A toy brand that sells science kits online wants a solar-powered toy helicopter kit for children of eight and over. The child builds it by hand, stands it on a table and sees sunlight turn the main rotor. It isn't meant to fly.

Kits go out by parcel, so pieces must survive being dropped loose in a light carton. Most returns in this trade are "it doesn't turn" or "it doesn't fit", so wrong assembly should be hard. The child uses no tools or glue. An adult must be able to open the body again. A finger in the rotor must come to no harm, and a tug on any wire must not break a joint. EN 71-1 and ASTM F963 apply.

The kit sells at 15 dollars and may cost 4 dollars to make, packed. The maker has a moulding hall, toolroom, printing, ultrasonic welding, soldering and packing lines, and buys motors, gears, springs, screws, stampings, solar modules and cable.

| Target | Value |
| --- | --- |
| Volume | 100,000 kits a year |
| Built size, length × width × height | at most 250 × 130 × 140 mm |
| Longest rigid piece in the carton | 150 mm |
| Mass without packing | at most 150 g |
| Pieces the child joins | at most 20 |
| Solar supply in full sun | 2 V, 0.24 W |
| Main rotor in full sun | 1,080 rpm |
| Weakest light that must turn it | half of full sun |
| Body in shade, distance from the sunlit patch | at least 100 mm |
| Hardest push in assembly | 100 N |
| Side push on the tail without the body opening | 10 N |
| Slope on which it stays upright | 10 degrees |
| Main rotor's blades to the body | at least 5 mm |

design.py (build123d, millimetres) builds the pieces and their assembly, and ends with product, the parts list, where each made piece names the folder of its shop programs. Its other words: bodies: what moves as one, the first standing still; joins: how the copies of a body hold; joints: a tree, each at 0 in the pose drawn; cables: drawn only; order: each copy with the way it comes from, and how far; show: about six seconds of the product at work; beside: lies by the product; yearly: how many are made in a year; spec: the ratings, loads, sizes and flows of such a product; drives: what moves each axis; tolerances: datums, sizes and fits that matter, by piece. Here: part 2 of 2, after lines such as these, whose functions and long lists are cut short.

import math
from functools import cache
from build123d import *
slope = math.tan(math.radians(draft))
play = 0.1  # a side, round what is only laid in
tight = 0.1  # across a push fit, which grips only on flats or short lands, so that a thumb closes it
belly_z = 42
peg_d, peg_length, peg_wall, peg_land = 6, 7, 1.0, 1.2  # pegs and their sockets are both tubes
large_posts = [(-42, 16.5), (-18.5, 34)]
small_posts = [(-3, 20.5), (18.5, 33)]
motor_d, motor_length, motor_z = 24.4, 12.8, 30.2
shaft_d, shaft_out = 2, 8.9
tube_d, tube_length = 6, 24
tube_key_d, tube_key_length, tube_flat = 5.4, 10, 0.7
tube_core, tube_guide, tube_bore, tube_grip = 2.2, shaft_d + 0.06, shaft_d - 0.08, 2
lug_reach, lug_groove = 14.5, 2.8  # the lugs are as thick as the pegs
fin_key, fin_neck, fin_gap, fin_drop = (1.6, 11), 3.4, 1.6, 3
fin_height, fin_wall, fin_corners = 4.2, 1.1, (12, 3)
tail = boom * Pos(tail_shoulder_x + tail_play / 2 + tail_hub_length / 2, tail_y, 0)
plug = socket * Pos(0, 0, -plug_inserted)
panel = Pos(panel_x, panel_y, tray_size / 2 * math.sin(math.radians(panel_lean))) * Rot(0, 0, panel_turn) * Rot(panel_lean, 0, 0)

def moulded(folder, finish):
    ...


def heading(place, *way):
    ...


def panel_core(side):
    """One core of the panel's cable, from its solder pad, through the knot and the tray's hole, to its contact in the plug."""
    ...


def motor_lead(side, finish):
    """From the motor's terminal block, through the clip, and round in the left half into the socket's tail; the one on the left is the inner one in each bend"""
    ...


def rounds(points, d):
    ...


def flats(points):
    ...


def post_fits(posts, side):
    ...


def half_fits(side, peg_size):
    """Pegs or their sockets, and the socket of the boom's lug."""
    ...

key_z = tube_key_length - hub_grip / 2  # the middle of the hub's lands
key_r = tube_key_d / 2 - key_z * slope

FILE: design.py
black, blue, dark_blue = "#1b1b1d plastic", "#0a62e8 translucent plastic", "#0838d8 clear plastic"
motor = "brushed DC solar motor, flat 300 size, 24.4 x 12.8, shaft 2 x 10.5, 2 V, 1820 rpm at 67 mA and 0.33 mN m"
module = "epoxy solar module 68 x 68, 2 V, 120 mA, 0.24 W"

product = {
    "name": "Solar toy helicopter kit",
    "yearly": 100000,
    # The blue pieces, but for the tray, are of a transparent grade of ABS
    "pieces": {
        "Left cabin half": moulded("left_cabin_half", black),
        "Right cabin half": moulded("right_cabin_half", black),
        "Front window": moulded("front_window", dark_blue),
        "Left large window": moulded("left_large_window", dark_blue),
        "Right large window": moulded("right_large_window", dark_blue),
        "Left small window": moulded("left_small_window", dark_blue),
        "Right small window": moulded("right_small_window", dark_blue),
        "Support tube": moulded("support_tube", dark_blue),
        "Main rotor": moulded("main_rotor", blue),
        "Tail boom": moulded("tail_boom", blue),
        "Tail fin": moulded("tail_fin", black),
        "Tail rotor": moulded("tail_rotor", black),
        "Arch": moulded("arch", blue),
        "Left skid": moulded("left_skid", black),
        "Right skid": moulded("right_skid", black),
        "Panel tray": moulded("panel_tray", "#1450b8 plastic"),
        "Motor": {"bought": motor, "finish": "zinc steel", "material": "steel", "grams": 16},
        "Motor shaft": {"bought": motor, "finish": "steel", "material": "steel", "grams": 6},
        "Socket": {"bought": "wire-to-wire socket, JST RCY pattern, 2 poles, 3 A", "finish": "white plastic", "material": "PA6", "grams": 0.5},
        "Plug": {"bought": "wire-to-wire keyed plug, JST RCY pattern, 2 poles, 3 A", "finish": "white plastic", "material": "PA6", "grams": 0.3},
        "Cable knot": {"bought": "two-core cable, 28 AWG: the knot tied in it", "finish": "black rubber", "material": "PVC", "grams": 0.1},
        "Module laminate": {"bought": module, "finish": "black plastic", "material": "phenolic laminate", "grams": 6.2},
        "Solar cells": {"bought": module, "finish": "#343c6a plastic", "material": "silicon", "grams": 1.7},
        "Bus ribbon": {"bought": module, "finish": "#3c4650 plastic", "material": "copper", "grams": 0.2},
        "Epoxy coat": {"bought": module, "finish": "#3c4478 clear plastic", "material": "epoxy", "grams": 6.5},
    },
    "bodies": {"frame": [], "main rotor": ["Motor shaft-1", "Support tube-1", "Main rotor-1"], "tail rotor": ["Tail rotor-1"]},
    # Arch, motor, socket and front window need no join: the two cabin halves shut them in.
    "joins": [
        ["Right cabin half-1", "Left cabin half-1", "press"],
        ["Tail boom-1", "Left cabin half-1", "press"],
        ["Tail boom-1", "Right cabin half-1", "press"],
        ["Left large window-1", "Left cabin half-1", "press"],
        ["Left small window-1", "Left cabin half-1", "press"],
        ["Right large window-1", "Right cabin half-1", "press"],
        ["Right small window-1", "Right cabin half-1", "press"],
        ["Tail fin-1", "Tail boom-1", "press"],
        ["Left skid-1", "Arch-1", "press"],
        ["Right skid-1", "Arch-1", "press"],
        ["Support tube-1", "Motor shaft-1", "press"],
        ["Main rotor-1", "Support tube-1", "press"],
        ["Plug-1", "Socket-1", "press"],  # its spring contacts grip the pins, and it pulls out by hand
        ["Module laminate-1", "Panel tray-1", "snap"],
        ["Epoxy coat-1", "Panel tray-1", "snap"],
        ["Cable knot-1", "Panel tray-1", "press"],  # it is wedged in the end of the trough
        ["Left skid-1", "Arch-1", "snap"],
        ["Right skid-1", "Arch-1", "snap"],
        ["Tail rotor-1", "Tail boom-1", "snap"],
    ],
    "joints": [
        {"name": "main rotor", "type": "hinge", "on": "frame", "moves": "main rotor", "at": [0, 0, belly_z + motor_z + motor_length], "axis": [0, 0, -1]},
        {"name": "tail rotor", "type": "hinge", "on": "frame", "moves": "tail rotor", "at": list(tail.position), "axis": [1, 0, 0]},
    ],
    # Direct drive. The motor has 10 ohm and 7 mN m/A, and idles on 20 mA. In full sun the module's 120 mA give 0.7 mN m, which blades and ring take at 1080 rpm
    # (2 V, 0.08 W at the shaft: a third of what goes in); half that light gives 0.28 mN m and 680 rpm, and a quarter starts it. The tail rotor has no drive.
    "drives": [{"joint": "main rotor", "by": ["Motor-1", "Motor shaft-1"], "rated": 0.0007, "peak": 0.00076, "speed": 6480, "brake": False}],
    # One rail: solar module, 2 V and 120 mA (129 mA short circuit) -> two-core cable, 28 AWG -> keyed plug -> socket -> two leads -> motor.
    # There is no driver, switch, sensor or fuse: the module limits its own current, and shade or the pulled plug stops the rotor.
    "cables": [*[panel_core(way) for way in (1, -1)], motor_lead(1, "red rubber"), motor_lead(-1, "black rubber")],
    # The maker threads the cable's bare ends in through the tray's hole, knots them, solders them to the module and snaps that in. Motor and socket come joined by their leads,
    # which the user presses into the clip before closing the cabin.
    "order": [
        {"group": "panel", "steps": [
            {"put": ["Panel tray-1"]},
            {"put": ["Cable knot-1"], "from": heading(panel, 0, 0, 1), "travel": 10},
            {"put": ["Module laminate-1", "Solar cells-1", "Bus ribbon-1", "Epoxy coat-1"], "from": heading(panel, 0, 0, 1), "travel": 15}]},
        {"group": "gear", "steps": [
            {"put": ["Arch-1"]},
            {"put": ["Left skid-1", "Right skid-1"], "from": [0, 0, -1], "travel": 25}]},
        {"group": "tail", "steps": [
            {"put": ["Tail boom-1"]},
            {"put": ["Tail fin-1"], "from": [0, 0, -1], "travel": 15},
            {"put": ["Tail rotor-1"], "from": [1, 0, 0], "travel": 15}]},
        {"put": ["Left cabin half-1"]},
        {"put": ["@tail"], "from": [-1, 0, 0], "travel": 30},
        {"put": ["@gear"], "from": [-1, 0, 0], "travel": 50},
        {"put": ["Motor-1", "Motor shaft-1", "Socket-1"], "from": [-1, 0, 0], "travel": 30},
        {"put": ["Front window-1"], "from": [-1, 0, 0], "travel": 30},
        {"put": ["Right cabin half-1"], "from": [-1, 0, 0], "travel": 40},
        {"put": ["Left large window-1", "Left small window-1"], "from": [1, 0, 0], "travel": 20},
        {"put": ["Right large window-1", "Right small window-1"], "from": [-1, 0, 0], "travel": 20},
        {"put": ["Support tube-1"], "from": [0, 0, 1], "travel": 20},
        {"put": ["Main rotor-1"], "from": [0, 0, 1], "travel": 25},
        {"put": ["@panel"], "from": [-1, 0, 0], "travel": 30},
        {"put": ["Plug-1"], "from": heading(plug, 0, 0, 1), "travel": 15},
    ],
    "show": [
        {"move": {"main rotor": 360}, "seconds": 1.5},
        {"move": {"main rotor": 2520, "tail rotor": 1080}, "seconds": 3.5, "steady": True},
        {"move": {"main rotor": 2880, "tail rotor": 1260}, "seconds": 1.5},
    ],
    "beside": ["Panel tray-1", "Cable knot-1", "Module laminate-1", "Solar cells-1", "Bus ribbon-1", "Epoxy coat-1"],
    # Both sides of every fit that holds by friction alone are held close, so that it stays tight (pegs and posts by 0.04 to 0.16, root sum of squares); skids, module and tail rotor are held by barbs.
    # In tube and hub the band is on the bore, whose core pin also forms the crush ribs.
    # The cabin's square holes and the boom's key for the fin are gauged across their flats, to pin_band; where they lie in their piece needs no band.
    "tolerances": {
        "Left cabin half": half_fits(1, peg_d - tight),
        "Right cabin half": half_fits(-1, peg_d),
        "Left large window": post_fits(large_posts, 1),
        "Right large window": post_fits(large_posts, -1),
        "Left small window": post_fits(small_posts, 1),
        "Right small window": post_fits(small_posts, -1),
        "Tail boom": {"features": rounds([(way * (lug_reach - 3), 0, 0) for way in (1, -1)], peg_d)},
        "Tail fin": {"features": flats([(-fin_gap - fin_key[0] / 2, way * (fin_key[1] - tight) / 2, fin_height / 2) for way in (1, -1)])},
        "Support tube": {"features": rounds([(0, 0, shaft_out - 1 - tube_grip / 2)], tube_guide) + rounds([(0, 0, tube_length - tube_key_length / 2)], tube_key_d)
                         + flats([(key_r - tube_flat, 0, tube_length - tube_key_length + key_z)])},
        "Main rotor": {"features": rounds([(0, 0, tube_key_length / 2)], tube_key_d + play - tube_key_length * slope)},
    },
    "spec": {"grams": 125, "volts": 2, "watts": 0.24, "rpm": 1080, "use": "toy"},
}
